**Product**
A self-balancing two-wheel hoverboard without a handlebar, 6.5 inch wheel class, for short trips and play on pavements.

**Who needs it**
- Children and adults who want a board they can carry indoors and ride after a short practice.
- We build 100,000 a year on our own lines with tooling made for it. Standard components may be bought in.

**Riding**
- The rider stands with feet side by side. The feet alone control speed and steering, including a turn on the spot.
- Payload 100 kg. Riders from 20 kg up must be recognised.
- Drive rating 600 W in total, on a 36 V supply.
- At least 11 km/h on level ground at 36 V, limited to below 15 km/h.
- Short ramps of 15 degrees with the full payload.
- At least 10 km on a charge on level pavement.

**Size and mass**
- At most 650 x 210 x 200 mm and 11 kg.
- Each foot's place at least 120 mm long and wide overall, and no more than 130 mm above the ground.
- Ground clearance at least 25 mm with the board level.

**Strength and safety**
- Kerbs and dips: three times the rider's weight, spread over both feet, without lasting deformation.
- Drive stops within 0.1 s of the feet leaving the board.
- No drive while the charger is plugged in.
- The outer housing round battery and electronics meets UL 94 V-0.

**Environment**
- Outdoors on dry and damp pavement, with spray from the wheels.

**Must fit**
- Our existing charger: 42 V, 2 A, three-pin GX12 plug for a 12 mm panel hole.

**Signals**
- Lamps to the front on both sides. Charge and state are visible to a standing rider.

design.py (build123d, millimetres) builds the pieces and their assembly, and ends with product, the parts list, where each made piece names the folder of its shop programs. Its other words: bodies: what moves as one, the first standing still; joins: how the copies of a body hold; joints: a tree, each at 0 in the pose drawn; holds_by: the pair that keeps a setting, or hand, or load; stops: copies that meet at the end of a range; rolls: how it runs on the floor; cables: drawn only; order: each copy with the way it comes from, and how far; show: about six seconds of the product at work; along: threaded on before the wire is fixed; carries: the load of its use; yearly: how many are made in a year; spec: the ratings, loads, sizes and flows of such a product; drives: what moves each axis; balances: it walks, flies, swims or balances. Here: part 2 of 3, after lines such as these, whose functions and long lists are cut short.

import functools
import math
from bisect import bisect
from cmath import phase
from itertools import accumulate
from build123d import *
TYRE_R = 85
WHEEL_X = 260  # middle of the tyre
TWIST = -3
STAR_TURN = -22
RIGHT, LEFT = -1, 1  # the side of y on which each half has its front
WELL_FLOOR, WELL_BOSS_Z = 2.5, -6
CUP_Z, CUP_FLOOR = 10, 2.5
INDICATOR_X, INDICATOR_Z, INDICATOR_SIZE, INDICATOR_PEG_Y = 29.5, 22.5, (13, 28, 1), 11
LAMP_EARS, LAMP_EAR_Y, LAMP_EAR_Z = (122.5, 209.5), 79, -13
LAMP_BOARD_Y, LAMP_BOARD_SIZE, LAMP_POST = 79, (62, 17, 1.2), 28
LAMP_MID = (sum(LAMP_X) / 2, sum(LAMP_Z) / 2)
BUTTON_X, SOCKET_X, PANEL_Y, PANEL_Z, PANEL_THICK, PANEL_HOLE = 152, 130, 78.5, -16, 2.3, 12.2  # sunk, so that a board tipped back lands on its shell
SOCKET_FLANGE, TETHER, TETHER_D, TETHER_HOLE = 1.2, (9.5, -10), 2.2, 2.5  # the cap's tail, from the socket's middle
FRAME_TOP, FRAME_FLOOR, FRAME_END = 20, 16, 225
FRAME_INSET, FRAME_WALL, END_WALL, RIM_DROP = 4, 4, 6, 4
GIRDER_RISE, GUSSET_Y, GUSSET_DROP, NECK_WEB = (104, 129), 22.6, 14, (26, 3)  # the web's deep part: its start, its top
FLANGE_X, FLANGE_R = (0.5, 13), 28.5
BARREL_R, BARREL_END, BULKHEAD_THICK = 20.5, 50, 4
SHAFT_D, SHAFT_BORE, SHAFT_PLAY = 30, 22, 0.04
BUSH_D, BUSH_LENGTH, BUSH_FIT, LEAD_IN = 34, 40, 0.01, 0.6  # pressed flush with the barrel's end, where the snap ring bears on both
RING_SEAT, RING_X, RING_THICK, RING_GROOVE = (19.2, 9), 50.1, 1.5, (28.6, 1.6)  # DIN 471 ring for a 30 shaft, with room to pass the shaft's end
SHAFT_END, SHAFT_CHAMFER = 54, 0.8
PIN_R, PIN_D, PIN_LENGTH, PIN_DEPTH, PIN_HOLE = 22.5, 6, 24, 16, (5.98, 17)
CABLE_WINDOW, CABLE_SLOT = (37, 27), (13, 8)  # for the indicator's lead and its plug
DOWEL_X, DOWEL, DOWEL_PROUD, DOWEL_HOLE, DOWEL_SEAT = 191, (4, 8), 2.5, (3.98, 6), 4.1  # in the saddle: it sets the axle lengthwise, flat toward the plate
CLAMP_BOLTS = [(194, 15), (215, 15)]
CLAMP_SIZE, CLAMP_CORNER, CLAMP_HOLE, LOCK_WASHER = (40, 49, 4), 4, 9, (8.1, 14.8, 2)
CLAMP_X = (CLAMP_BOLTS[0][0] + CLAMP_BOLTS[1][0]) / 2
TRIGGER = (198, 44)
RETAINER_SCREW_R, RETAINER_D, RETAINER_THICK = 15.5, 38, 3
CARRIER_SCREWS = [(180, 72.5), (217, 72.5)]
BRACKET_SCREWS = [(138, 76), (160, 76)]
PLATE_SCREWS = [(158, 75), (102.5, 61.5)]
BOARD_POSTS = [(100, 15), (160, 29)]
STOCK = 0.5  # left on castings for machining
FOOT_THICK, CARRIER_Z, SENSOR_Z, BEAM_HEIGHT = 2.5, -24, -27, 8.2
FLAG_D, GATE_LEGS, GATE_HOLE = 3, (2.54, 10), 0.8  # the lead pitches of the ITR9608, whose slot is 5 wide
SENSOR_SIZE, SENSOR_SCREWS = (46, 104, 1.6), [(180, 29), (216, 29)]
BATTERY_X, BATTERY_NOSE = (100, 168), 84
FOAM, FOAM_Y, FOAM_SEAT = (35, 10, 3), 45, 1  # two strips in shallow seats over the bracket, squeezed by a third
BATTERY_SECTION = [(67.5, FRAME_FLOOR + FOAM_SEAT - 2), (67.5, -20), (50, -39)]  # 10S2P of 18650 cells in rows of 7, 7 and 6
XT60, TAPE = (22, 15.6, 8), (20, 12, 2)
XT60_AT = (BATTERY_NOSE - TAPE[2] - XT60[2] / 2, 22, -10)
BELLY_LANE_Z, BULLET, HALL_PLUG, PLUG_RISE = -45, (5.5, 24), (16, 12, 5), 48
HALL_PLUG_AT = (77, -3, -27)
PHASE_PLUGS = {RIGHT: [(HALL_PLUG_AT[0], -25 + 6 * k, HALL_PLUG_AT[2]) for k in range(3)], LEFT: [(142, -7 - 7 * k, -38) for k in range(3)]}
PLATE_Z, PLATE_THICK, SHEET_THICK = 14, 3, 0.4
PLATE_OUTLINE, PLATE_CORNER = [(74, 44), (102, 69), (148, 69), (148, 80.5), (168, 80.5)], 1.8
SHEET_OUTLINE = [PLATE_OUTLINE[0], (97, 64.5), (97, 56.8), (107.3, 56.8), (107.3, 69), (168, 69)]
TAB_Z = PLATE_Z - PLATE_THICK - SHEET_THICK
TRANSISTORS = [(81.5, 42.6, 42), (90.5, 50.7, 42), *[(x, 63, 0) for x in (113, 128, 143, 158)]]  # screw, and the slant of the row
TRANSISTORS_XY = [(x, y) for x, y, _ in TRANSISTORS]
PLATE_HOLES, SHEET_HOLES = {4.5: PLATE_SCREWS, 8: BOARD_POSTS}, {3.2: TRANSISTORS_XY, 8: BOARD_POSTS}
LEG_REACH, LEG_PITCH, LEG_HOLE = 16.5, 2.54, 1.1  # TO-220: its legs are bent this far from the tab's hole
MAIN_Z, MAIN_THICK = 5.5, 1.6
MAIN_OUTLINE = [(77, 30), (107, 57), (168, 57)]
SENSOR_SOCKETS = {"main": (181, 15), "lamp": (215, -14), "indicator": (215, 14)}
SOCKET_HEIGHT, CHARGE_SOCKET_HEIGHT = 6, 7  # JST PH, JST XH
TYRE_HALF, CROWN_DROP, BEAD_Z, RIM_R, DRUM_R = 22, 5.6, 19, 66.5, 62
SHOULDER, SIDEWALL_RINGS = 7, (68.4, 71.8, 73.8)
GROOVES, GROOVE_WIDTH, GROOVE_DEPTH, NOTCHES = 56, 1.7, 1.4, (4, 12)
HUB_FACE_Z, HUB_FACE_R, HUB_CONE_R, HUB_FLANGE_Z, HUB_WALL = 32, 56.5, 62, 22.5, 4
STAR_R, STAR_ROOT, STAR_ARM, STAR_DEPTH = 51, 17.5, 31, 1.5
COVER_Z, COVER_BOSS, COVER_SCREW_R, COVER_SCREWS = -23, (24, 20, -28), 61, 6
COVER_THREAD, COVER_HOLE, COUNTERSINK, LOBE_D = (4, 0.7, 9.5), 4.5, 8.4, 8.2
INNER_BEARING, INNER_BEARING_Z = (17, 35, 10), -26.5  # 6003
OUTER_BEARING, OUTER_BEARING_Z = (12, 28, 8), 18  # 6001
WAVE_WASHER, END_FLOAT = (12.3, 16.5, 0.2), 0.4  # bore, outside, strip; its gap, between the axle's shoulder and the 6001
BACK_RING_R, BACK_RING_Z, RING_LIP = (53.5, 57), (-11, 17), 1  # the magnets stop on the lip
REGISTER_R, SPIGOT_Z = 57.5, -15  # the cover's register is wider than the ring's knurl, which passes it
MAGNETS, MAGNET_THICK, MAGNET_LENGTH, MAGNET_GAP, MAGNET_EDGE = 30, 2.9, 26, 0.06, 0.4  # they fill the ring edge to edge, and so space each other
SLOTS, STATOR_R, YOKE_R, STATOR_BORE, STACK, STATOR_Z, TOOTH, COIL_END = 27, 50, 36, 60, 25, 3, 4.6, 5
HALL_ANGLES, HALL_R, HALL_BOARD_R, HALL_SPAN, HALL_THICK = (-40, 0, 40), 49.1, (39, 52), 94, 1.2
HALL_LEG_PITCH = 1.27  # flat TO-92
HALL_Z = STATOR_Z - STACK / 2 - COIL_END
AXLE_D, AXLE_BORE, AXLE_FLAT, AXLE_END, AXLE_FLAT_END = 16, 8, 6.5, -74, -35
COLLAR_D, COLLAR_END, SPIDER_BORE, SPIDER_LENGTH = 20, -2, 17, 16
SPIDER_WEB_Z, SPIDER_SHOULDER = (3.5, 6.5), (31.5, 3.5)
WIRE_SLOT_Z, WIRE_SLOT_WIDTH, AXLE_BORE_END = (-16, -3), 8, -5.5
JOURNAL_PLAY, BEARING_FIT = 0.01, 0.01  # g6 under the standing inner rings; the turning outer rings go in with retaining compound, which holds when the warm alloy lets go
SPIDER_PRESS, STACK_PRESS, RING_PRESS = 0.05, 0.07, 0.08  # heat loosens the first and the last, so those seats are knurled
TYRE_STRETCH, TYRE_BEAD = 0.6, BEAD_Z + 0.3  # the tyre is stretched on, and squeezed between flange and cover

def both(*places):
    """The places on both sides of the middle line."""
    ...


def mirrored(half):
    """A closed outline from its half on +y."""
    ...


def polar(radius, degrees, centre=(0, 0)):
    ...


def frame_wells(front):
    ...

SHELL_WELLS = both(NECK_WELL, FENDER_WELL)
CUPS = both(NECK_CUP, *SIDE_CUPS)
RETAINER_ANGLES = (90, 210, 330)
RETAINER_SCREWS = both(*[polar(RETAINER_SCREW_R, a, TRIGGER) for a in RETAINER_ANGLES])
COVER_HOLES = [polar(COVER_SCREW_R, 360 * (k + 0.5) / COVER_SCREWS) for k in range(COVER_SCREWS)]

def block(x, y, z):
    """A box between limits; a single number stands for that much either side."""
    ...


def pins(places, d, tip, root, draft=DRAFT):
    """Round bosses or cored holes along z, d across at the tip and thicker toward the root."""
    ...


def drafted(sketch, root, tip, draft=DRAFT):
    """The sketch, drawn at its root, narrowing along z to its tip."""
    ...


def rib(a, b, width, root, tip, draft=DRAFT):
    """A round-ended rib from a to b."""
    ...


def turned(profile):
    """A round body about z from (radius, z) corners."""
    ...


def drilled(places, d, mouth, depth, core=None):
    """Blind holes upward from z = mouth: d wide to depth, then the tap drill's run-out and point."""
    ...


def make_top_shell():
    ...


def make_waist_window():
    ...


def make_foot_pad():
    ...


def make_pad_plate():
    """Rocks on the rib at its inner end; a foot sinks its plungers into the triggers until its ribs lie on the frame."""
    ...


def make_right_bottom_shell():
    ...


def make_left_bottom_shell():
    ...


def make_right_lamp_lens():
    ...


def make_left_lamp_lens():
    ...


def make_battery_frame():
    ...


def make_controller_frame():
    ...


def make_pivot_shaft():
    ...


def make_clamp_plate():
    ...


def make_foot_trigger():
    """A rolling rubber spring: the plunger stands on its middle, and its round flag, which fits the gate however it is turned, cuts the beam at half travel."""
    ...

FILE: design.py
def make_trigger_retainer():
    with BuildPart() as retainer:
        add(turned([(12.1, 0), (RETAINER_D / 2, 0), (RETAINER_D / 2 - 0.1, -RETAINER_THICK), (12, -RETAINER_THICK), (11.9, -6), (10.2, -6), (10, -1.2), (12.05, -1.2)]))
        add(pins([polar(RETAINER_SCREW_R, a) for a in RETAINER_ANGLES], 3.4, -4, 1, 0), mode=Mode.SUBTRACT)
    return retainer.part


def carrier_hood(shrink):
    rims = [(0.1 * bool(shrink), 49, 133), (-8, 48.6, 132), (CARRIER_Z + shrink, 47.8, 112 + 0.6 * shrink)]
    return Solid.make_loft([Pos(TRIGGER[0] + 0.5, 0, z) * Wire.make_rect(w - 2 * shrink, h - 2 * shrink) for z, w, h in rims], ruled=True)


def carrier_arch():
    with BuildPart() as opening:
        with BuildSketch(Plane.YZ.offset(150)):
            Polygon((-26.5, 1), (-25.5, CARRIER_Z + 2.7), (25.5, CARRIER_Z + 2.7), (26.5, 1), align=None)
        extrude(amount=100)
    return opening.part


def make_sensor_carrier():
    """A bridge over the axle clamp and the triggers."""
    with BuildPart() as carrier:
        add(carrier_hood(0))
        with BuildSketch(mode=Mode.PRIVATE) as feet:
            with Locations((TRIGGER[0] + 0.5, 0)):
                RectangleRounded(47, 2 * CARRIER_SCREWS[0][1] + 9, 4)
        add(drafted(feet.sketch, 0, -FOOT_THICK))
        add(carrier_hood(2), mode=Mode.SUBTRACT)
        add(pins(both(*SENSOR_SCREWS), 5.8, SENSOR_Z, CARRIER_Z + 1) + pins(both(*SENSOR_SCREWS), 5.8, CARRIER_Z + 5.5, CARRIER_Z + 1))
        add(carrier_arch(), mode=Mode.SUBTRACT)
        add(carrier_openings(), mode=Mode.SUBTRACT)
    return carrier.part


def carrier_openings():
    with BuildPart() as openings:
        add([block((x - 6, x + 6), (y - 8, y + 8), (CARRIER_Z - 1, CARRIER_Z + 2.5)) for x, y in both(TRIGGER)])
        add(pins(both(*CARRIER_SCREWS), 4.5, 0, -4, 0) + pins(both(*SENSOR_SCREWS), 2.3, CARRIER_Z + 5.5, SENSOR_Z - 1, 0.5))
    return openings.part


BRACKET_X = (BRACKET_SCREWS[0][0] - 7, BRACKET_SCREWS[1][0] + 7)


def bracket_section(grow, top):
    _, (side, knee), (foot, low) = BATTERY_SECTION
    half = [(side + 0.7 + grow, top), (side + 0.05 + grow, knee - 0.4 * grow), (foot + 0.4 * grow, low - grow)]
    return [*half, *[(-y, z) for y, z in half[::-1]]][::-1]


def make_battery_bracket():
    with BuildPart() as bracket:
        with BuildSketch(Plane.YZ.offset(BRACKET_X[0] - 1)):
            Polygon(*bracket_section(3, 0), align=None)
            Rectangle(2 * BRACKET_SCREWS[0][1] + 9.6, FOOT_THICK, align=(Align.CENTER, Align.MAX))
            Polygon(*bracket_section(0, 1), align=None, mode=Mode.SUBTRACT)
        extrude(amount=BRACKET_X[1] - BRACKET_X[0] + 2)
        with BuildSketch(mode=Mode.PRIVATE) as plan:
            with Locations((sum(BRACKET_X) / 2, 0)):
                RectangleRounded(BRACKET_X[1] - BRACKET_X[0], 2 * BRACKET_SCREWS[0][1] + 9, 3)
        add(drafted(plan.sketch, 0, -45, 0.7), mode=Mode.INTERSECT)
        add(bracket_openings(), mode=Mode.SUBTRACT)
    return bracket.part


def bracket_openings():
    middle = sum(BRACKET_X) / 2
    with BuildPart() as openings:
        with BuildSketch() as windows:
            with Locations((middle, 0)):
                RectangleRounded(13, 72, 4)
                with GridLocations(17, 2 * 58.5, 2, 2):
                    RectangleRounded(7, 9, 2.5)
        add(drafted(windows.sketch, -44, -20, 1))
        add(pins(both(*BRACKET_SCREWS), 4.5, 0, -4, 0))
    return openings.part


def transistor_legs():
    """Where each transistor's gate, drain and source pass through the main board."""
    middles = [(polar(LEG_REACH, a - math.copysign(90, y), (x, y)), a - 180 * (y > 0)) for x, y, a in both(*TRANSISTORS)]
    return [[polar(k * LEG_PITCH, a, middle) for k in (-1, 0, 1)] for middle, a in middles]


def rounded_blank(half, holes):
    """A flat piece from its outline's half on +y and its holes, {diameter: places}."""
    with BuildSketch() as blank:
        Polygon(*mirrored(half), align=None)
        fillet(blank.vertices(), PLATE_CORNER)
        for d, places in holes.items():
            with Locations(both(*places)):
                Circle(d / 2, mode=Mode.SUBTRACT)
    return blank.sketch


def make_heat_plate():
    with BuildPart() as plate:
        extrude(rounded_blank(PLATE_OUTLINE, {**PLATE_HOLES, 3: TRANSISTORS_XY}), amount=PLATE_THICK)
    return plate.part


def make_insulating_sheet():
    with BuildPart() as sheet:
        extrude(rounded_blank(SHEET_OUTLINE, SHEET_HOLES), amount=SHEET_THICK)
    return sheet.part


def make_socket_cap():
    """A bead in its mouth grips the socket's thread; a tab pulls it off, and a barbed tail keeps it on the shell."""
    r, barb = TETHER_D / 2, -SOCKET_FLANGE - PANEL_THICK - 6
    with BuildPart() as cap:
        add(turned([(0, 0), (7.4, 0), (7.3, 5.2), (6.5, 6), (0, 6)]))
        add([rib((0, 0), TETHER, 4, 0, 1.2), rib((0, 0), (-1.5, -10.5), 6, 0, 1.5)])
        add(Pos(*TETHER) * turned([(0, 0.5), (r, 0.5), (r, barb), (r + 0.5, barb - 0.2), (r + 0.5, barb - 0.7), (r - 0.4, barb - 2.6), (0, barb - 2.6)]))
        add(turned([(0, 0), (6.1, 0), (5.65, 0.5), (5.65, 1.2), (5.85, 1.6), (5.85, 4.5), (0, 4.5)]), mode=Mode.SUBTRACT)
    return cap.part


# ---- Wheels
def tyre_body(depth=0.0):
    """The smooth tyre, or the floor of its grooves."""
    with BuildPart() as body:
        with BuildSketch(Plane.XZ) as profile:
            with BuildLine():
                side = TYRE_HALF - depth
                crown = ThreePointArc((TYRE_R - CROWN_DROP - depth, -side), (TYRE_R - depth, 0), (TYRE_R - CROWN_DROP - depth, side))
                Polyline(crown @ 1, (DRUM_R - TYRE_STRETCH - depth, side), (DRUM_R - TYRE_STRETCH - depth, -side), crown @ 0)
            make_face()
            fillet(profile.vertices().group_by(Axis.X)[-1], SHOULDER - depth)
        revolve(axis=Axis.Z)
    return body.part


def tread_pitch():
    """The grooves of one pitch: on each side a long one with two pointed cross notches, and a short sipe."""
    pitch, half = 360 / GROOVES, GROOVE_WIDTH / 2
    floor = Rot(0, 0, 180) * tyre_body(GROOVE_DEPTH)
    with BuildPart() as groove:
        add(block((TYRE_R - 9, TYRE_R + 2), half, (1.2, TYRE_HALF + 1)))
        for z in NOTCHES:
            surface = TYRE_R - CROWN_DROP * (z / TYRE_HALF) ** 2
            mouth = Wire.make_polygon([(surface + 0.5, y, z + dz) for y, dz in ((3.4, 0), (0, 1.7), (-3.4, 0), (0, -1.7))])
            add(Solid.make_loft([mouth, Vertex(surface - 1.7, 0, z)], ruled=True))
        add(floor, mode=Mode.SUBTRACT)
    with BuildPart() as sipe:
        with BuildSketch(Plane.YZ.offset(TYRE_R - 9)):
            Polygon((-half, TYRE_HALF + 1), (-half, 15.5), (0, 14.8), (half, 15.5), (half, TYRE_HALF + 1), align=None)
        extrude(amount=11)
        add(floor, mode=Mode.SUBTRACT)
    one_side = [groove.solid(), Rot(0, 0, pitch / 2) * sipe.solid()]
    return [place * cut for place in (Rot(0, 0, pitch / 4), Rot(0, 0, -pitch / 4) * Rot(180, 0, 0)) for cut in one_side]


def make_tyre():
    with BuildPart() as tyre:
        add(tyre_body())
        for side in (1, -1):  # seats for the hub's flange and the cover, and the rings on each sidewall
            add(turned([(0, side * TYRE_BEAD), (RIM_R + 0.1, side * TYRE_BEAD), (RIM_R + 0.3, side * (TYRE_HALF + 1)), (0, side * (TYRE_HALF + 1))]), mode=Mode.SUBTRACT)
            add([turned([(r + dr, side * (TYRE_HALF + dz)) for dr, dz in ((-0.6, 0.1), (-0.25, -0.4), (0.25, -0.4), (0.6, 0.1))]) for r in SIDEWALL_RINGS], mode=Mode.SUBTRACT)
        add(turned([(TYRE_R + 0.1, -0.4), (TYRE_R - 0.3, 0), (TYRE_R + 0.1, 0.4)]), mode=Mode.SUBTRACT)  # the seam round the crown
        add(pins(COVER_HOLES, LOBE_D, -TYRE_BEAD, TYRE_BEAD, 0.8), mode=Mode.SUBTRACT)  # the hub's screw lobes key it
        cuts = tread_pitch()
        add([Rot(0, 0, 360 * k / GROOVES) * cut for k in range(GROOVES) for cut in cuts], mode=Mode.SUBTRACT)
    return tyre.part


def star(grow=0.0):
    with BuildSketch() as outline:
        Circle(STAR_R + grow)
        with BuildSketch(mode=Mode.PRIVATE) as notch:
            x, y = polar(STAR_R, (60 - STAR_ARM) / 2)
            Polygon((STAR_ROOT + grow, -2.7 + grow), (x + 4, -y - 1.3 + grow), (x + 4, y + 1.3 - grow), (STAR_ROOT + grow, 2.7 - grow), align=None)
            fillet(notch.vertices().group_by(Axis.X)[0], 2.8 - grow)
        with PolarLocations(0, 6):
            add(notch.sketch, mode=Mode.SUBTRACT)
        fillet([v for v in outline.vertices() if math.hypot(v.X, v.Y) > STAR_R - 1 and abs(v.Y) > 1], 1 + grow)
    return outline.sketch


def make_hub_star():
    with BuildPart() as cap:
        extrude(star(), amount=STAR_DEPTH - 0.1)
    return cap.part


def hub_profile(s=0.0):
    """The stretches of the hub's section that are turned, with s of stock on them: face and flange, back ring's seat, bearing's seat."""
    seat, bearing, low, high = BACK_RING_R[1], (OUTER_BEARING[1] - BEARING_FIT) / 2, OUTER_BEARING_Z, OUTER_BEARING_Z + OUTER_BEARING[2]
    face = [(0, HUB_FACE_Z + s), (HUB_FACE_R + s / 2, HUB_FACE_Z + s), (HUB_CONE_R + s / 2, HUB_FLANGE_Z + s), (RIM_R - 0.5 + s, HUB_FLANGE_Z + s), (RIM_R + s, HUB_FLANGE_Z - 0.5), (RIM_R + 1.2 * s, BEAD_Z)]
    step = BACK_RING_Z[0] - 2
    cast_mouth = [(REGISTER_R - 0.5 * s, -BEAD_Z - s), (REGISTER_R - 0.8 * s, step - s), (seat - 0.8 * s, step + 1)]
    mouth = cast_mouth if s else [(REGISTER_R + 0.4, -BEAD_Z), (REGISTER_R, -BEAD_Z + 0.4), (REGISTER_R, step), (seat, step + 1.5)]
    boss = [(bearing - 0.6 * s, low - s)] if s else [(bearing + 0.5, low), (bearing, low + 0.5)]
    return face, [*mouth, (seat - 2.6 * s, BACK_RING_Z[1] - s), (seat - 1.6, BACK_RING_Z[1] - s)], [*boss, (bearing - 1.5 * s, high - s), (11.5, high - s)]


def hub_casting(stock=STOCK):
    """The die casting."""
    face, ring_seat, bearing_seat = hub_profile(stock)
    inner, end, floor = HUB_FACE_Z - HUB_WALL, -BEAD_Z - stock, OUTER_BEARING_Z + OUTER_BEARING[2] + 1.5
    with BuildPart() as hub:
        add(turned([*face, (DRUM_R + 0.5, BEAD_Z), (DRUM_R - 0.1, end), (0, end)]))
        add(pins(COVER_HOLES, LOBE_D, end, BEAD_Z + 1, 0.8))
        hollow = [(BACK_RING_R[1] - 1.8, BACK_RING_Z[1] + 3), (52, inner - 1), (51, inner), (19.7, inner), (18.7, inner - 1), (18.2, OUTER_BEARING_Z - stock)]
        add(turned([(0, end), *ring_seat, *hollow, *bearing_seat, (11.35, floor), (0, floor)]), mode=Mode.SUBTRACT)
        add([rib(polar(17.5, a), polar(54, a), 2.6, inner + 1, inner - 5) for a in range(0, 360, 60)])
        extrude(Pos(0, 0, HUB_FACE_Z - STAR_DEPTH) * star(0.15), amount=STAR_DEPTH + 1, mode=Mode.SUBTRACT)
    return hub.part


def make_hub():
    d, pitch, depth = COVER_THREAD
    with BuildPart() as hub:
        add(hub_casting(0))
        add(drilled(COVER_HOLES, d, -BEAD_Z, depth, d - pitch), mode=Mode.SUBTRACT)
    return hub.part


def cover_profile():
    boss_r, boss_top_r, boss_z = COVER_BOSS
    bearing, low, high = (INNER_BEARING[1] - BEARING_FIT) / 2, INNER_BEARING_Z, INNER_BEARING_Z + INNER_BEARING[2]
    spigot, web = REGISTER_R - 0.03, COVER_Z + 2.7
    outside = [(15, low), (15, boss_z), (boss_top_r, boss_z), (boss_r, COVER_Z), (RIM_R - 0.5, COVER_Z), (RIM_R, COVER_Z + 0.5)]
    register = [(RIM_R, -BEAD_Z), (spigot, -BEAD_Z), (spigot, SPIGOT_Z - 0.5), (spigot - 0.5, SPIGOT_Z)]
    recess = [(54.5, SPIGOT_Z), (53.5, web), (22, web), (21, high)]
    seat = [(bearing + 0.5, high), (bearing, high - 0.5), (bearing, low)]
    return outside, register, recess, seat


def make_motor_cover():
    with BuildPart() as cover:
        with BuildSketch(Plane.XZ):
            Polygon(*[p for stretch in cover_profile() for p in stretch], align=None)
        revolve(axis=Axis.Z)
        with Locations(Plane(origin=(0, 0, COVER_Z), x_dir=(1, 0, 0), z_dir=(0, 0, -1))), Locations(COVER_HOLES):
            CounterSinkHole(COVER_HOLE / 2, COUNTERSINK / 2, counter_sink_angle=90)
    return cover.part


def make_back_ring():
    (inner, outer), (low, high) = BACK_RING_R, BACK_RING_Z
    outer, lip = outer + RING_PRESS / 2, STATOR_Z + MAGNET_LENGTH / 2
    with BuildPart() as ring:
        with BuildSketch(Plane.XZ):
            Polygon((inner, low + 0.4), (inner + 0.4, low), (outer, low), (outer, high - 1), (outer - 0.5, high), (inner - RING_LIP, high), (inner - RING_LIP, lip), (inner, lip), align=None)
        revolve(axis=Axis.Z)
    return ring.part


SPIDER_HOLES = [polar(20, a) for a in range(30, 360, 60)]


def spider_profile():
    """The stator's carrier: its bore, inboard side, seat for the stack, and outboard side."""
    bore, rim, low, high = SPIDER_BORE / 2, (STATOR_BORE + STACK_PRESS) / 2, STATOR_Z - STACK / 2, STATOR_Z + STACK / 2
    top, (web_low, web_high), (lip_r, lip) = COLLAR_END + SPIDER_LENGTH, SPIDER_WEB_Z, SPIDER_SHOULDER
    hole = [(bore, top), (bore, COLLAR_END + 0.5), (bore + 0.5, COLLAR_END)]
    inboard = [(12.5, COLLAR_END), (12.8, web_low - 0.6), (13.6, web_low), (25.6, web_low), (26.3, web_low - 0.7), (27.2, low - lip), (lip_r - 0.1, low - lip), (lip_r, low)]
    seat = [(rim, low), (rim, high - 1), (rim - 0.5, high)]
    outboard = [(27.2, high), (26.7, web_high + 0.8), (26, web_high), (13.6, web_high), (12.8, web_high + 0.8), (12.5, top)]
    return hole, inboard, seat, outboard


def spider_windows():
    return pins(SPIDER_HOLES, 9, SPIDER_WEB_Z[0], SPIDER_WEB_Z[1] + 1, 3)


def make_stator_spider():
    with BuildPart() as spider:
        with BuildSketch(Plane.XZ):
            Polygon(*[p for stretch in spider_profile() for p in stretch], align=None)
        revolve(axis=Axis.Z)
        add(spider_windows(), mode=Mode.SUBTRACT)
    return spider.part


def axle_profile():
    """From the clamped end to the outer bearing's journal."""
    inner, outer, seat = (INNER_BEARING[0] - JOURNAL_PLAY) / 2, (OUTER_BEARING[0] - JOURNAL_PLAY) / 2, (SPIDER_BORE + SPIDER_PRESS) / 2
    shoulder, tip, step = INNER_BEARING_Z + INNER_BEARING[2], OUTER_BEARING_Z + OUTER_BEARING[2], INNER_BEARING_Z - 3
    face = OUTER_BEARING_Z - END_FLOAT
    inboard = [(AXLE_D / 2 - 0.6, AXLE_END), (AXLE_D / 2, AXLE_END + 0.6), (AXLE_D / 2, step), (inner, step + 1), (inner, shoulder), (COLLAR_D / 2, shoulder), (COLLAR_D / 2, COLLAR_END)]
    outboard = [(outer - 0.5, tip), (outer, tip - 0.5), (outer, face), (seat - 0.5, face), (seat, face - 1.5), (seat, COLLAR_END)]
    return inboard, outboard


def make_axle():
    inboard, outboard = axle_profile()
    with BuildPart() as axle:
        with BuildSketch(Plane.XZ):
            Polygon((0, AXLE_END), *inboard, *outboard[::-1], (0, outboard[0][1]), align=None)
        revolve(axis=Axis.Z)
        # the wires' way: a bore with an eased mouth, and a slot out through the collar
        add(drilled([(0, 0)], AXLE_BORE, AXLE_END, AXLE_BORE_END - AXLE_END), mode=Mode.SUBTRACT)
        add(turned([(0, AXLE_END), (AXLE_BORE / 2 + 0.6, AXLE_END), (0, AXLE_END + AXLE_BORE / 2 + 0.6)]), mode=Mode.SUBTRACT)
        with BuildSketch(Plane.YZ), Locations((0, sum(WIRE_SLOT_Z) / 2)):
            SlotOverall(WIRE_SLOT_Z[1] - WIRE_SLOT_Z[0], WIRE_SLOT_WIDTH, rotation=90)
        extrude(amount=COLLAR_D, mode=Mode.SUBTRACT)
        add(block((AXLE_FLAT, COLLAR_D), COLLAR_D, (AXLE_END - 1, AXLE_FLAT_END)), mode=Mode.SUBTRACT)
        with BuildSketch(Plane.YZ), Locations((0, DOWEL_X - WHEEL_X)):
            Circle(DOWEL_SEAT / 2)
        extrude(amount=-AXLE_D, mode=Mode.SUBTRACT)
    return axle.part


# ---- Bare circuit boards: underside on z = 0, parts on top
def make_main_board():
    with BuildPart() as board:
        with BuildSketch():
            Polygon(*mirrored(MAIN_OUTLINE), align=None)
            with Locations(both(*BOARD_POSTS)):
                Circle(1.6, mode=Mode.SUBTRACT)
            with Locations([(x, -y) for legs in transistor_legs() for x, y in legs]):
                Circle(LEG_HOLE / 2, mode=Mode.SUBTRACT)
        extrude(amount=MAIN_THICK)
    return board.part


def gate_legs(y=0):
    """Anode, cathode, collector and emitter of the light gate at y."""
    return [(i * GATE_LEGS[0] / 2, y + j * GATE_LEGS[1] / 2) for i, j in ((-1, -1), (1, -1), (1, 1), (-1, 1))]


def make_sensor_board():
    with BuildPart() as board:
        with BuildSketch():
            Rectangle(*SENSOR_SIZE[:2])
            with Locations([(x - TRIGGER[0], y) for x, y in both(*SENSOR_SCREWS)]):
                Circle(1.6, mode=Mode.SUBTRACT)
            with Locations(both(*gate_legs(TRIGGER[1]))):
                Circle(GATE_HOLE / 2, mode=Mode.SUBTRACT)
        extrude(amount=SENSOR_SIZE[2])
    return board.part


def lamp_board_outline():
    x, y = LAMP_BOARD_SIZE[0] / 2, LAMP_BOARD_SIZE[1] / 2
    return [(-x + 5, -y), (x - 5, -y), (x, -y + 4), (x, y - 4), (x - 5, y), (-x + 5, y), (-x, y - 4), (-x, -y + 4)]


def make_lamp_board():
    with BuildPart() as board:
        with BuildSketch():
            Polygon(*lamp_board_outline(), align=None)
        extrude(amount=LAMP_BOARD_SIZE[2])
    return board.part


def indicator_board():
    with BuildPart() as board:
        with BuildSketch():
            Rectangle(*INDICATOR_SIZE[:2])
            with Locations(both((0, INDICATOR_PEG_Y))):
                Circle(1, mode=Mode.SUBTRACT)
        extrude(amount=INDICATOR_SIZE[2])
    return board.part


def make_charge_indicator():
    return indicator_board()


def make_state_indicator():
    return indicator_board()


def make_hall_board():
    with BuildPart() as board:
        with BuildSketch():
            with BuildLine():
                inner, outer = (CenterArc((0, 0), r, -HALL_SPAN / 2, HALL_SPAN) for r in HALL_BOARD_R)
                Line(inner @ 0, outer @ 0)
                Line(inner @ 1, outer @ 1)
            make_face()
        extrude(amount=HALL_THICK)
    return board.part


def cross_recess(top, size):
    with BuildSketch() as cross:
        Rectangle(size, size / 4)
        Rectangle(size / 4, size)
    return extrude(Pos(0, 0, top) * cross.sketch, amount=-size * 0.4, mode=Mode.PRIVATE)


def pan_screw(d, length, head_d, head_height, point=0.12):
    with BuildPart() as screw:
        add(turned([(0, -length), (max(d / 2 - point * d, 0.1 * d), -length), (d / 2, -length + point * d), (d / 2, 0), (head_d / 2, 0), (head_d / 2, 0.45 * head_height), (0.3 * head_d, head_height), (0, head_height)]))
        add(cross_recess(head_height, 0.5 * head_d), mode=Mode.SUBTRACT)
    return screw.part


def make_cover_screw():
    with BuildPart() as screw:
        add(turned([(0, -12), (1.6, -12), (2, -11.6), (2, -2.2), (3.75, -0.45), (3.75, -0.2), (0, -0.2)]))
        add(cross_recess(-0.2, 4.4), mode=Mode.SUBTRACT)
    return screw.part


def make_clamp_bolt():
    with BuildPart() as bolt:
        add(turned([(0, -20), (3.4, -20), (4, -19.4), (4, 0), (6.5, 0), (6.5, 7.2), (5.8, 8), (0, 8)]))
        with BuildSketch(Plane.XY.offset(8)):
            RegularPolygon(3, 6, major_radius=False)
        extrude(amount=-4.4, mode=Mode.SUBTRACT)
    return bolt.part


def ring(bore, outside, low, high):
    return turned([(bore / 2, low), (outside / 2, low), (outside / 2, high), (bore / 2, high)])


def bearing_rings(bore, outside, width):
    """Inner ring, and outer ring with its seals."""
    land = bore + 0.32 * (outside - bore)
    seal, race = land / 2 + 0.15, outside / 2 - 0.16 * (outside - bore)
    return ring(bore, land, 0, width), turned([(seal, 0.3), (race, 0.3), (race, 0), (outside / 2, 0), (outside / 2, width), (race, width), (race, width - 0.3), (seal, width - 0.3)])


def make_snap_ring():
    with BuildPart() as clip:
        with BuildSketch():
            with Locations((-0.6, 0)):
                Circle(RING_GROOVE[0] / 2 + 2.7)
            with Locations(both((16.3, 3.4))):
                Circle(2.3)
                Circle(1, mode=Mode.SUBTRACT)
            Circle(RING_GROOVE[0] / 2, mode=Mode.SUBTRACT)
            Rectangle(30, 2.6, align=(Align.MIN, Align.CENTER), mode=Mode.SUBTRACT)
        extrude(amount=RING_THICK)
    return clip.part

def dowel(d, length):
    r, lead = d / 2, d / 10
    return turned([(0, 0), (r - lead, 0), (r, lead), (r, length - lead), (r - lead, length), (0, length)])


def make_wave_washer():
    """Three waves, as squeezed in their gap; the crests are drawn a little into what they press on."""
    (bore, outside, strip), bite = WAVE_WASHER, 0.1
    rise = END_FLOAT - strip + 2 * bite

    def edge(d):
        return Edge.make_spline([Vector(*polar(d / 2, a), rise * math.sin(math.radians(1.5 * a)) ** 2 - bite) for a in range(0, 360, 15)], periodic=True)
    with BuildPart() as washer:
        add(Solid.extrude(Face.make_surface_from_curves(edge(bore), edge(outside)), (0, 0, strip)))
    return washer.part


def make_magnet():
    outer, half = BACK_RING_R[0] - 0.05, MAGNET_LENGTH / 2
    with BuildPart() as magnet:
        with BuildSketch(Plane.XZ) as section:
            Polygon((outer - MAGNET_THICK, -half), (outer, -half), (outer, half), (outer - MAGNET_THICK, half), align=None)
            chamfer(section.vertices().group_by(Axis.X)[-1], MAGNET_EDGE)
        revolve(axis=Axis.Z, revolution_arc=360 / MAGNETS - math.degrees(MAGNET_GAP / outer))
    return magnet.part


TEETH = [360 * (k + 0.5) / SLOTS for k in range(SLOTS)]


def make_stator_core():
    with BuildPart() as core:
        with BuildSketch():
            Circle(STATOR_R)
            Circle(STATOR_R - 2.5, mode=Mode.SUBTRACT)
            with PolarLocations(STATOR_R, SLOTS):
                Rectangle(7, 2, mode=Mode.SUBTRACT)
            with Locations([Rot(0, 0, a) * Pos(STATOR_R, 0) for a in HALL_ANGLES]):
                Rectangle(3.4, 4.1, mode=Mode.SUBTRACT)
            with PolarLocations((YOKE_R + STATOR_R) / 2 - 1, SLOTS, TEETH[0]):
                Rectangle(STATOR_R - YOKE_R - 1, TOOTH)
            Circle(YOKE_R)
            Circle(STATOR_BORE / 2, mode=Mode.SUBTRACT)
        extrude(amount=STACK / 2, both=True)
    return core.part


def make_stator_winding():
    """A coil on each tooth, and the ring of their connections."""
    with BuildPart() as coil:
        for r in (YOKE_R + 0.3, STATOR_R - 3):
            with BuildSketch(Plane.YZ.offset(r)):
                RectangleRounded(2 * r * math.tan(math.pi / SLOTS) - 0.5, STACK + 2 * COIL_END, 3)
        loft()
        add(block((0, STATOR_R), TOOTH / 2, STACK / 2), mode=Mode.SUBTRACT)
    with BuildPart() as winding:
        add(ring(2 * YOKE_R - 4, 2 * YOKE_R + 4, -STACK / 2 - 3.5, -STACK / 2 - 0.5))
        add([Rot(0, 0, a) * coil.part for a in TEETH])
    return winding.part


def make_hall_sensor():
    """Flat TO-92, standing on the ends of its legs."""
    with BuildPart() as sensor:
        add(block(0.75, 2, (COIL_END, COIL_END + 3)))
        add([block(0.2, (y - 0.2, y + 0.2), (0, COIL_END)) for y in (-HALL_LEG_PITCH, 0, HALL_LEG_PITCH)])
    return sensor.part


def make_axle_grommet():
    length = WIRE_SLOT_Z[1] - WIRE_SLOT_Z[0]
    with BuildPart() as grommet:
        for grow, start, height, mode in ((0, 5.5, 5.5, Mode.ADD), (0.8, COLLAR_D / 2, 1, Mode.ADD), (-1.4, 0, COLLAR_D, Mode.SUBTRACT)):
            with BuildSketch(Plane.YZ.offset(start)):
                SlotOverall(length + grow, WIRE_SLOT_WIDTH + grow, rotation=90)
            extrude(amount=height, mode=mode)
    return grommet.part


def make_neck_grommet():
    (length, width), top = CABLE_SLOT, NECK_WEB[1]
    with BuildPart() as grommet:
        for grow, start, end, mode in ((0, -RIM_DROP - 1, top, Mode.ADD), (2, top, top + 1, Mode.ADD), (-1.6, -RIM_DROP - 1, top + 1, Mode.SUBTRACT)):
            with BuildSketch(Plane.XY.offset(start)):
                SlotOverall(length + grow, width + grow)
            extrude(amount=end - start, mode=mode)
    return grommet.part


def make_light_gate():
    with BuildPart() as gate:
        add(block(3.2, 6.5, (0, 10.5)))
        add(block(4, 2.5, (3, 11)), mode=Mode.SUBTRACT)
        add([Pos(*p) * block(0.22, 0.22, (-SENSOR_SIZE[2] - 1, 1)) for p in gate_legs()])
    return gate.part


def make_transistor():
    """TO-220 about the hole in its tab, legs toward -y and bent up through the board."""
    with BuildPart() as case:
        add([block(5, (-12.8, 2.8), (0, 1.3)), block(5, (-12.8, -3.7), (0, 4.5))])
        for x in (-LEG_PITCH, 0, LEG_PITCH):
            add([block((x - 0.4, x + 0.4), (-LEG_REACH - 0.25, -12.8), (2.3, 2.8)), block((x - 0.4, x + 0.4), (-LEG_REACH - 0.25, -LEG_REACH + 0.25), (2.3, TAB_Z - MAIN_Z + MAIN_THICK + 1))])
        add(pins([(0, 0)], 3.7, -1, 2, 0), mode=Mode.SUBTRACT)
    return case.part


def make_insulating_bush():
    return turned([(1.55, -1.2), (1.8, -1.2), (1.8, 0), (3, 0), (3, 1), (1.55, 1)])


def make_battery():
    """Cells, and the protection board in the nose, in shrink wrap."""
    def wrap(x, narrow, rise):
        half = [(y - narrow, z + rise * (z < 0)) for y, z in BATTERY_SECTION]
        return Wire.make_polygon([(x, y, z) for y, z in (*half, *[(-y, z) for y, z in half[::-1]])])
    with BuildPart() as pack:
        add(Solid.make_loft([wrap(BATTERY_NOSE, 19, 12), wrap(BATTERY_X[0], 0, 0), wrap(BATTERY_X[1], 0, 0)], ruled=True))
        fillet(pack.edges().group_by(Axis.X)[-1], 3)
    return pack.part


def make_battery_plug():
    """A mated XT60 pair."""
    x, y, z = (size / 2 for size in XT60)
    with BuildPart() as plug:
        with BuildSketch(Plane.YZ):
            Polygon((-y, -z), (y - 2.5, -z), (y, 2.5 - z), (y, z - 2.5), (y - 2.5, z), (-y, z), align=None)
        extrude(amount=x, both=True)
    return plug.part


def make_phase_plug():
    r, half = BULLET[0] / 2, BULLET[1] / 2
    return turned([(0, -half), (1.6, -half), (r - 0.4, -half + 3), (r - 0.4, -1), (r, -1), (r, half - 3), (1.6, half), (0, half)])


def make_power_button():
    return turned([(0, -19), (4.5, -19), (4.5, -12), (6, -12), (6, 0), (7, 0), (7, 1), (6.2, 1.8), (4.8, 1.8), (4.8, 3.2), (4, 3.8), (0, 3.8)])


def make_charge_socket():
    with BuildPart() as socket:
        add(turned([(0, -13), (4.5, -13), (4.5, -9), (6, -9), (6, 0), (7.5, 0), (7.5, SOCKET_FLANGE), (6, SOCKET_FLANGE), (6, 5.5), (4.8, 5.5), (4.8, -2), (0, -2)]))
        add(pins([polar(2.4, a) for a in (90, 210, 330)], 1, 4, -2, 0))
    return socket.part


def make_panel_nut():
    with BuildPart() as nut:
        with BuildSketch():
            RegularPolygon(7, 6, major_radius=False)
            Circle(6, mode=Mode.SUBTRACT)
        extrude(amount=2.2)
    return nut.part


# ---- Places of the copies
SIDES = {"right": RIGHT, "left": LEFT}
HALF = {RIGHT: Pos(0, 0, TYRE_R), LEFT: Pos(0, 0, TYRE_R) * Rot(TWIST, 0, 0) * Rot(0, 0, 180)}
STATOR = {side: place * Pos(WHEEL_X, 0, 0) * Rot(0, 90, 0) for side, place in HALF.items()}
WHEEL = {side: place * Rot(0, 0, TWIST - STAR_TURN) for side, place in STATOR.items()}
FLIP, ALONG_X = Rot(180, 0, 0), Rot(0, 90, 0)
PANEL = [HALF[LEFT] * Pos(x, -PANEL_Y, PANEL_Z) * Rot(90, 0, 0) for x in (BUTTON_X, SOCKET_X)]
ON_NOSE = HALF[RIGHT] * Pos(*XT60_AT) * Plane.YZ.location
TABS = [HALF[LEFT] * Pos(x, y, TAB_Z) * Rot(0, 0, slant - 180 * (y > 0)) * FLIP for x, y, slant in both(*TRANSISTORS)]


def from_below(places, z, sides=(RIGHT, LEFT)):
    """Screws that point up, with their heads bearing at z."""
    return [HALF[side] * Pos(x, y, z) * FLIP for side in sides for x, y in places]


def on_each(frames, place=Location()):
    return [frame * place for frame in frames.values()]


if __name__ == "__main__":
    top_shell, waist_window, foot_pad, pad_plate = make_top_shell(), make_waist_window(), make_foot_pad(), make_pad_plate()
    trigger, retainer, carrier, clamp_plate = make_foot_trigger(), make_trigger_retainer(), make_sensor_carrier(), make_clamp_plate()
    tyre, hub, hub_star, cover, back_ring, magnet = make_tyre(), make_hub(), make_hub_star(), make_motor_cover(), make_back_ring(), make_magnet()
    axle, spider, core, winding = make_axle(), make_stator_spider(), make_stator_core(), make_stator_winding()
    sensor_board, lamp_board, hall_board = make_sensor_board(), make_lamp_board(), make_hall_board()
    hall_sensor, gate, transistor, bush = make_hall_sensor(), make_light_gate(), make_transistor(), make_insulating_bush()
    cover_race, cover_bearing = bearing_rings(*INNER_BEARING)
    hub_race, hub_bearing = bearing_rings(*OUTER_BEARING)
    pivot_bush, snap_ring, panel_nut = ring(SHAFT_D + 0.02, BUSH_D, 0, BUSH_LENGTH), make_snap_ring(), make_panel_nut()
    m4, m4_short, m3, m3_short = pan_screw(4, 10, 8, 3.1), pan_screw(4, 8, 8, 3.1), pan_screw(3, 8, 5.6, 2.4), pan_screw(3, 6, 5.6, 2.4)
    shell_tapper, small_tapper = pan_screw(3.5, 13, 6.6, 2.9, 0.8), pan_screw(2.9, 9.5, 5.5, 2.4, 0.8)
    bolt, cover_screw, lock_washer = make_clamp_bolt(), make_cover_screw(), ring(*LOCK_WASHER[:2], 0, LOCK_WASHER[2])
    foam, bullet, axle_dowel, wave_washer = Box(*FOAM), make_phase_plug(), dowel(*DOWEL), make_wave_washer()
    sleeve, grommet, neck_grommet = ring(AXLE_BORE - 0.7, AXLE_BORE, AXLE_END - 0.5, WIRE_SLOT_Z[0] - 1), make_axle_grommet(), make_neck_grommet()
    assembly = Compound(children=[
        HALF[RIGHT] * make_battery_frame(),  # Battery frame-1
        HALF[LEFT] * make_controller_frame(),  # Controller frame-1
        *[at * pivot_bush for at in on_each(HALF, Pos(BARREL_END - BUSH_LENGTH, 0, 0) * ALONG_X)],  # Pivot bush
        HALF[LEFT] * ALONG_X * make_pivot_shaft(),  # Pivot shaft-1
        HALF[LEFT] * ALONG_X * ring(SHAFT_BORE - 1.2, SHAFT_BORE, -SHAFT_END - 1, SHAFT_END + 1),  # Waist sleeve-1
        HALF[LEFT] * ALONG_X * ring(SHAFT_D + 0.2, 38, -FLANGE_X[0], FLANGE_X[0]),  # Thrust washer-1
        *[at * snap_ring for at in on_each(HALF, Pos(RING_X, 0, 0) * ALONG_X)],  # Snap ring
        HALF[LEFT] * Pos(FLANGE_X[0] + PIN_DEPTH - PIN_LENGTH, 0, -PIN_R) * ALONG_X * dowel(PIN_D, PIN_LENGTH),  # Stop pin-1
        *[at * axle_dowel for at in on_each(HALF, Pos(DOWEL_X, 0, AXLE_D / 2 - DOWEL_PROUD))],  # Axle dowel
        *[at * neck_grommet for at in on_each(HALF, Pos(*CABLE_WINDOW))],  # Neck grommet
        *[at * top_shell for at in on_each(HALF)],  # Top shell
        *[at * waist_window for at in on_each(HALF)],  # Waist window
        *[at * foot_pad for at in on_each(HALF)],  # Foot pad
        *[at * pad_plate for at in on_each(HALF)],  # Pad plate
        HALF[RIGHT] * Pos(INDICATOR_X, 0, INDICATOR_Z) * make_charge_indicator(),  # Charge indicator-1
        HALF[LEFT] * Pos(INDICATOR_X, 0, INDICATOR_Z) * make_state_indicator(),  # State indicator-1
        *[at * shell_tapper for at in from_below(CUPS, CUP_Z - CUP_FLOOR)],  # Top shell screw
        *[half * Pos(*p) * trigger for half in HALF.values() for p in both(TRIGGER)],  # Foot trigger
        *[half * Pos(*p) * Rot(0, 0, 180 * (p[1] < 0)) * retainer for half in HALF.values() for p in both(TRIGGER)],  # Trigger retainer
        *[at * m3 for at in from_below(RETAINER_SCREWS, -RETAINER_THICK)],  # Retainer screw
        *[at * axle for at in on_each(STATOR)],  # Axle
        *[at * sleeve for at in on_each(STATOR)],  # Axle sleeve
        *[at * grommet for at in on_each(STATOR, Pos(0, 0, sum(WIRE_SLOT_Z) / 2))],  # Axle grommet
        *[at * spider for at in on_each(STATOR)],  # Stator spider
        *[at * core for at in on_each(STATOR, Pos(0, 0, STATOR_Z))],  # Stator core
        *[at * winding for at in on_each(STATOR, Pos(0, 0, STATOR_Z))],  # Stator winding
        *[at * hall_board for at in on_each(STATOR, Pos(0, 0, HALL_Z) * FLIP)],  # Hall board
        *[at * Rot(0, 0, a) * Pos(HALL_R, 0, HALL_Z) * hall_sensor for at in STATOR.values() for a in HALL_ANGLES],  # Hall sensor
        *[at * wave_washer for at in on_each(STATOR, Pos(0, 0, OUTER_BEARING_Z - END_FLOAT))],  # Wave washer
        *[at * hub_race for at in on_each(STATOR, Pos(0, 0, OUTER_BEARING_Z))],  # Hub bearing inner ring
        *[at * cover_race for at in on_each(STATOR, Pos(0, 0, INNER_BEARING_Z))],  # Cover bearing inner ring
        *[at * hub_bearing for at in on_each(WHEEL, Pos(0, 0, OUTER_BEARING_Z))],  # Hub bearing outer ring
        *[at * cover_bearing for at in on_each(WHEEL, Pos(0, 0, INNER_BEARING_Z))],  # Cover bearing outer ring
        *[at * hub for at in on_each(WHEEL)],  # Hub
        *[at * hub_star for at in on_each(WHEEL, Pos(0, 0, HUB_FACE_Z - STAR_DEPTH + 0.05))],  # Hub star
        *[at * back_ring for at in on_each(WHEEL)],  # Back ring
        *[at * Rot(0, 0, 360 * k / MAGNETS) * Pos(0, 0, STATOR_Z) * magnet for at in WHEEL.values() for k in range(MAGNETS)],  # Magnet
        *[at * tyre for at in on_each(WHEEL)],  # Tyre
        *[at * cover for at in on_each(WHEEL)],  # Motor cover
        *[at * Pos(x, y, COVER_Z) * FLIP * cover_screw for at in WHEEL.values() for x, y in COVER_HOLES],  # Cover screw
        *[at * clamp_plate for at in on_each(HALF, Pos(CLAMP_X, 0, -AXLE_FLAT - CLAMP_SIZE[2]))],  # Clamp plate
        *[at * lock_washer for at in from_below(both(*CLAMP_BOLTS), -AXLE_FLAT - CLAMP_SIZE[2])],  # Lock washer
        *[at * bolt for at in from_below(both(*CLAMP_BOLTS), -AXLE_FLAT - CLAMP_SIZE[2] - LOCK_WASHER[2])],  # Clamp bolt
        *[at * carrier for at in on_each(HALF)],  # Sensor carrier
        *[at * m4 for at in from_below(both(*CARRIER_SCREWS), -FOOT_THICK)],  # Carrier screw
        *[at * sensor_board for at in on_each(HALF, Pos(TRIGGER[0], 0, SENSOR_Z) * FLIP)],  # Sensor board
        *[half * Pos(x, y, SENSOR_Z) * gate for half in HALF.values() for x, y in both(TRIGGER)],  # Light gate
        *[at * small_tapper for at in from_below(both(*SENSOR_SCREWS), SENSOR_Z - SENSOR_SIZE[2])],  # Sensor board screw
        HALF[LEFT] * Pos(0, 0, PLATE_Z - PLATE_THICK) * make_heat_plate(),  # Heat plate-1
        HALF[LEFT] * Pos(0, 0, TAB_Z) * make_insulating_sheet(),  # Insulating sheet-1
        HALF[LEFT] * Pos(0, 0, MAIN_Z) * FLIP * make_main_board(),  # Main board-1
        *[at * transistor for at in TABS],  # Power transistor
        *[at * Pos(0, 0, 1.3) * bush for at in TABS],  # Insulating bush
        *[at * Pos(0, 0, 2.3) * m3_short for at in TABS],  # Transistor screw
        *[at * m4_short for at in from_below(both(*PLATE_SCREWS), PLATE_Z - PLATE_THICK, [LEFT])],  # Heat plate screw
        *[at * m3_short for at in from_below(both(*BOARD_POSTS), MAIN_Z - MAIN_THICK, [LEFT])],  # Main board screw
        *[HALF[RIGHT] * Pos(*p, FRAME_FLOOR + FOAM_SEAT - FOAM[2] / 2) * foam for p in both((sum(BRACKET_X) / 2, FOAM_Y))],  # Battery foam
        HALF[RIGHT] * make_battery(),  # Battery-1
        ON_NOSE * Pos(0, 0, (XT60[2] + TAPE[2]) / 2) * Box(*TAPE),  # Foam tape-1
        ON_NOSE * make_battery_plug(),  # Battery plug-1
        *[HALF[side] * Pos(*p) * Rot(0, PLUG_RISE * (side == RIGHT), 0) * ALONG_X * bullet for side, places in PHASE_PLUGS.items() for p in places],  # Phase plug
        HALF[RIGHT] * Pos(*HALL_PLUG_AT) * Rot(0, PLUG_RISE, 0) * Box(*HALL_PLUG),  # Hall plug-1
        HALF[RIGHT] * make_battery_bracket(),  # Battery bracket-1
        *[at * m4 for at in from_below(both(*BRACKET_SCREWS), -FOOT_THICK, [RIGHT])],  # Bracket screw
        HALF[RIGHT] * make_right_bottom_shell(),  # Right bottom shell-1
        HALF[LEFT] * make_left_bottom_shell(),  # Left bottom shell-1
        HALF[RIGHT] * make_right_lamp_lens(),  # Right lamp lens-1
        HALF[LEFT] * make_left_lamp_lens(),  # Left lamp lens-1
        *[half * Pos(LAMP_MID[0], side * (LAMP_BOARD_Y - LAMP_BOARD_SIZE[2]), LAMP_MID[1]) * Rot(0, 0, 90 + 90 * side) * Rot(90, 0, 0) * lamp_board for side, half in HALF.items()],  # Lamp board
        *[half * Pos(x, side * LAMP_EAR_Y, LAMP_EAR_Z + 2.2) * small_tapper for side, half in HALF.items() for x in LAMP_EARS],  # Lens screw
        PANEL[0] * make_power_button(),  # Power button-1
        PANEL[1] * make_charge_socket(),  # Charge socket-1
        *[at * Pos(0, 0, -PANEL_THICK) * FLIP * panel_nut for at in PANEL],  # Panel nut
        PANEL[1] * Pos(0, 0, SOCKET_FLANGE) * make_socket_cap(),  # Socket cap-1
        *[at * shell_tapper for at in from_below(SHELL_WELLS, -WELL_FLOOR)],  # Pointed shell screw
        *[at * m4 for side in HALF for at in from_below(frame_wells(side), WELL_BOSS_Z - WELL_FLOOR, [side])],  # Blunt shell screw
    ])


# ---- Lists for the product
EACH_HALF = {
    "Pivot bush": 1, "Snap ring": 1, "Neck grommet": 1, "Top shell": 1, "Waist window": 1, "Foot pad": 1, "Pad plate": 1, "Top shell screw": len(CUPS), "Foot trigger": 2, "Trigger retainer": 2,
    "Retainer screw": len(RETAINER_SCREWS), "Axle": 1, "Axle dowel": 1, "Wave washer": 1, "Axle sleeve": 1, "Axle grommet": 1, "Stator spider": 1, "Stator core": 1, "Stator winding": 1, "Hall board": 1, "Hall sensor": len(HALL_ANGLES),
    "Hub bearing inner ring": 1, "Cover bearing inner ring": 1, "Clamp plate": 1, "Lock washer": 4, "Clamp bolt": 4, "Phase plug": 3, "Sensor carrier": 1, "Carrier screw": 4, "Sensor board": 1, "Light gate": 2,
    "Sensor board screw": 4, "Lamp board": 1, "Lens screw": 2, "Pointed shell screw": len(SHELL_WELLS), "Blunt shell screw": len(frame_wells(RIGHT)),
}
EACH_WHEEL = {"Hub": 1, "Hub star": 1, "Back ring": 1, "Magnet": MAGNETS, "Tyre": 1, "Motor cover": 1, "Cover screw": COVER_SCREWS, "Hub bearing outer ring": 1, "Cover bearing outer ring": 1}
LEFT_ONLY = {
    "Controller frame": 1, "Pivot shaft": 1, "Waist sleeve": 1, "Thrust washer": 1, "Stop pin": 1, "State indicator": 1, "Heat plate": 1, "Insulating sheet": 1, "Main board": 1, "Power transistor": len(TABS),
    "Insulating bush": len(TABS), "Transistor screw": len(TABS), "Heat plate screw": 4, "Main board screw": 4, "Left bottom shell": 1, "Left lamp lens": 1, "Power button": 1,
    "Charge socket": 1, "Panel nut": 2, "Socket cap": 1,
}
RIGHT_ONLY = {"Battery foam": 2, "Bracket screw": 2 * len(BRACKET_SCREWS)}
OWN = {
    RIGHT: {"Frame": "Battery frame", "Indicator": "Charge indicator", "Bottom shell": "Right bottom shell", "Lens": "Right lamp lens"},
    LEFT: {"Frame": "Controller frame", "Indicator": "State indicator", "Bottom shell": "Left bottom shell", "Lens": "Left lamp lens"},
}
BODY = {RIGHT: "right half", LEFT: "left half"}
UP, DOWN = [0, 0, 1], [0, 0, -1]


def copies(side, *pieces):
    """The names of these pieces' copies on that side."""
    names = []
    for piece in pieces:
        count = {**EACH_HALF, **EACH_WHEEL}.get(piece)
        first = count if count and side == LEFT else 0
        names += [f"{OWN[side].get(piece, piece)}-{first + k + 1}" for k in range(count or {**LEFT_ONLY, **RIGHT_ONLY}.get(piece, 1))]
    return names


def spot(side, point):
    return [round(v, 3) for v in (HALF[side] * Pos(*point)).position]


def way(side, direction):
    return [round(v, 6) for v in (Vector(spot(side, Vector(direction) * 1000)) - Vector(spot(side, (0, 0, 0)))) / 1000]


def joins(side):
    pairs = [
        ("Pivot bush", "Frame", "press"), ("Axle dowel", "Frame", "press"), ("Waist window", "Top shell", "snap"), ("Indicator", "Top shell", "glue"), ("Pad plate", "Foot pad", "glue"),
        ("Stator spider", "Axle", "press"), ("Stator core", "Stator spider", "press"), ("Hall board", "Stator winding", "glue"), ("Hall sensor", "Hall board", "solder"),
        ("Hub bearing outer ring", "Hub", "press"), ("Cover bearing outer ring", "Motor cover", "press"), ("Back ring", "Hub", "press"), ("Magnet", "Back ring", "glue"), ("Hub star", "Hub", "glue"),
        ("Light gate", "Sensor board", "solder"), ("Lamp board", "Lens", "glue"), ("Axle sleeve", "Axle", "press"), ("Axle grommet", "Axle", "press"), ("Neck grommet", "Frame", "press"),
    ]
    pairs += [("Battery foam", "Frame", "glue"), ("Foam tape", "Battery", "glue"), ("Battery plug", "Foam tape", "glue")] * (side == RIGHT)
    pairs += [("Stop pin", "Frame", "press"), ("Waist sleeve", "Pivot shaft", "press"), ("Power transistor", "Main board", "solder"), ("Socket cap", "Charge socket", "press")] * (side == LEFT)
    return [[name, *copies(side, on), how] for piece, on, how in pairs for name in copies(side, piece)]


def put(side, what, direction=None, travel=30):
    """A step of the order: pieces by name, or a group; the direction is in the half's own frame."""
    names = [what] if what[0] == "@" else copies(side, *what.split(" + "))
    return {"put": names, **({"from": way(side, direction), "travel": travel} if direction else {})}


def groups(name, side):
    inboard, outboard, front = (-1, 0, 0), (1, 0, 0), (0, side, 0)
    step = functools.partial(put, side)
    poles = [{**step("Magnet", inboard, 40), "put": copies(side, "Magnet")[k::2]} for k in (0, 1)]  # the north poles in a comb jig, then the south poles between them
    steps = {
        "rotor": [step("Hub"), step("Back ring", inboard, 40), *poles, step("Hub bearing outer ring + Hub bearing inner ring", inboard, 50),
                  step("Hub star", outboard, 5), step("Tyre", inboard, 50)],
        "stator": [step("Axle"), step("Axle sleeve", inboard, 62), step("Axle grommet", DOWN, 8), step("Stator spider", outboard, 40), step("Stator core + Stator winding", outboard, 45),
                   step("Hall sensor", inboard, 70), step("Hall board", inboard, 65), step("Wave washer", outboard, 12)],
        "cover": [step("Motor cover"), step("Cover bearing outer ring + Cover bearing inner ring", outboard, 15)],
        "motor": [step(f"@{name} rotor"), step(f"@{name} stator", inboard, 55), step(f"@{name} cover", inboard, 65), step("Cover screw", inboard, 20)],
        "frame": [step("Frame"), step("Pivot bush", inboard, 55), step("Axle dowel", DOWN, 25), step("Neck grommet", UP, 30), *[step("Stop pin", inboard, 25)] * (side == LEFT)],
        "top": [step("Top shell"), step("Waist window", UP, 20), step("Indicator", DOWN, 35), step("Foot pad", DOWN, 40), step("Pad plate", DOWN, 35)],
        "sensor": [step("Sensor board"), step("Light gate", UP, 10)],
        "lamp": [step("Lens"), step("Lamp board", (0, -side, 0), 15)],
        "bottom": [step("Bottom shell"), {"put": [f"@{name} lamp"], "path": [way(side, (0, -14 * side, 0)), way(side, (0, 0, 40))]}, step("Lens screw", UP, 25)],
    }
    if side == LEFT:
        steps["bottom"] += [step("Power button + Charge socket", (0, -1, 0), 35), {"put": copies(side, "Panel nut"), "path": [way(side, (0, 22, 0)), way(side, (0, 0, 35))]}, step("Socket cap", (0, -1, 0), 15)]
        steps["board"] = [step("Main board"), step("Power transistor", UP, 10)]
        steps["controller"] = [step("Heat plate"), step("Insulating sheet", DOWN, 5), step("@left board", DOWN, 10), step("Insulating bush", DOWN, 12), step("Transistor screw", DOWN, 15)]
    return [{"group": f"{name} {group}", "steps": listed} for group, listed in steps.items()]


def fitting(name, side):
    """The board lies upside down: all but the top shell comes from below."""
    step = functools.partial(put, side)
    own = [step("Battery foam", DOWN, 70), step("Battery", DOWN, 70), step("Battery bracket", DOWN, 60), step("Bracket screw", DOWN, 50),
           step("Hall plug", DOWN, 50), step("Foam tape", DOWN, 50), step("Battery plug", DOWN, 50)]
    if side == LEFT:
        own = [step("@left controller", DOWN, 60), step("Heat plate screw", DOWN, 50), step("Main board screw", DOWN, 50)]
    return [
        step(f"@{name} top", UP, 50), step("Top shell screw", DOWN, 40), step("Foot trigger", DOWN, 30), step("Trigger retainer", DOWN, 30), step("Retainer screw", DOWN, 30),
        step(f"@{name} motor", DOWN, 130), step("Clamp plate", DOWN, 90), step("Lock washer", DOWN, 90), step("Clamp bolt", DOWN, 100), step("Sensor carrier", DOWN, 90), step("Carrier screw", DOWN, 100),
        step(f"@{name} sensor", DOWN, 75), step("Sensor board screw", DOWN, 70), *own, step("Phase plug", DOWN, 50),
    ]


def closing(name, side):
    return [put(side, f"@{name} bottom", DOWN, 100), put(side, "Pointed shell screw", DOWN, 100), put(side, "Blunt shell screw", DOWN, 100)]


def snap_ring_on(side):
    return {"put": copies(side, "Snap ring"), "path": [way(side, (6, 0, 0)), way(side, (0, 0, -55))]}


def cable(d, colour, *runs):
    """A cable through runs of (side, points in that half's frame)."""
    stops = [(BODY[side], Vector(spot(side, p))) for side, points in runs for p in points]
    through = []
    for k, (body, p) in enumerate(stops):
        heading = sum((v.normalized() for v in (p - stops[max(k - 1, 0)][1], stops[min(k + 1, len(stops) - 1)][1] - p) if v.length), Vector()).normalized()
        through.append([body, list(p), [round(v, 3) for v in heading]])
    return {"d": d, "finish": f"{colour} plastic", "through": through}


def through_axle(y, drop):
    """From the collar's slot round into the bore, and out of the axle's end."""
    x, radius = WHEEL_X + WIRE_SLOT_Z[0] - 2, 9 - drop
    bend = [(x + radius * math.sin(math.radians(a)), y, -9 + radius * math.cos(math.radians(a))) for a in (90, 45, 0)]
    return [*bend, (x - 10, y, -drop), (WHEEL_X + AXLE_END + 10, y, -drop), (WHEEL_X + AXLE_END, y, -drop)]


def on_rise(middle, by):
    """A point so far up the slant on which a plug of the right motor lies."""
    x, z = polar(by, 180 - PLUG_RISE, middle[::2])
    return x, middle[1], z


def under_battery(lane, end):
    """Down the end of the pack, along the belly, and up past its nose."""
    return [(173, lane * 0.3, -9), (171, lane * 0.8, -21), (172.5, lane, -34), (170, lane, -42), (162, lane, BELLY_LANE_Z), (108, lane, BELLY_LANE_Z), (94, lane, -42), end]


def to_shaft(start, y):
    """On up, under the cross beam, and into the shaft."""
    return [start, (62.5, y + (start[1] - y) * 0.3, -9), (SHAFT_END, y, -4), (20, y, -4)]


def from_shaft(y):
    return [(20, -y, -4), (SHAFT_END, -y, -4), (66, -y * 1.3, -10)]


def service_loop(start, radii, turns, rise):
    """Slack that is coiled in flat turns from start, about a centre at radii[0] toward -x; turns below 0 go clockwise."""
    (x, y, z), (first, last), count = start, radii, 8 * abs(turns)
    return [(*polar(first + (last - first) * f, 360 * turns * f, (x - first, y)), z + rise * f) for f in (k / count for k in range(count + 1))]


def up_to_main(x, y, plug=0.0, approach=(-1, 0)):
    """The last bend, up to a pad or socket of the main board."""
    top = MAIN_Z - MAIN_THICK - plug
    return [(x + 11 * approach[0], y + 11 * approach[1], -19), (x + 3.2 * approach[0], y + 3.2 * approach[1], -15.8), (x, y, -8), (x, y, top)]


def out_of_sensor_board(socket, heading):
    """Down from a socket of the sensor board, and round along the belly."""
    (x, y), mouth = SENSOR_SOCKETS[socket], SENSOR_Z - SENSOR_SIZE[2] - SOCKET_HEIGHT
    return [(x, y, mouth), (x + 0.5 * heading[0], y + 0.5 * heading[1], mouth - 3), (x + 3.5 * heading[0], y + 3.5 * heading[1], mouth - 7.8), (x + 11 * heading[0], y + 11 * heading[1], mouth - 10.4)]
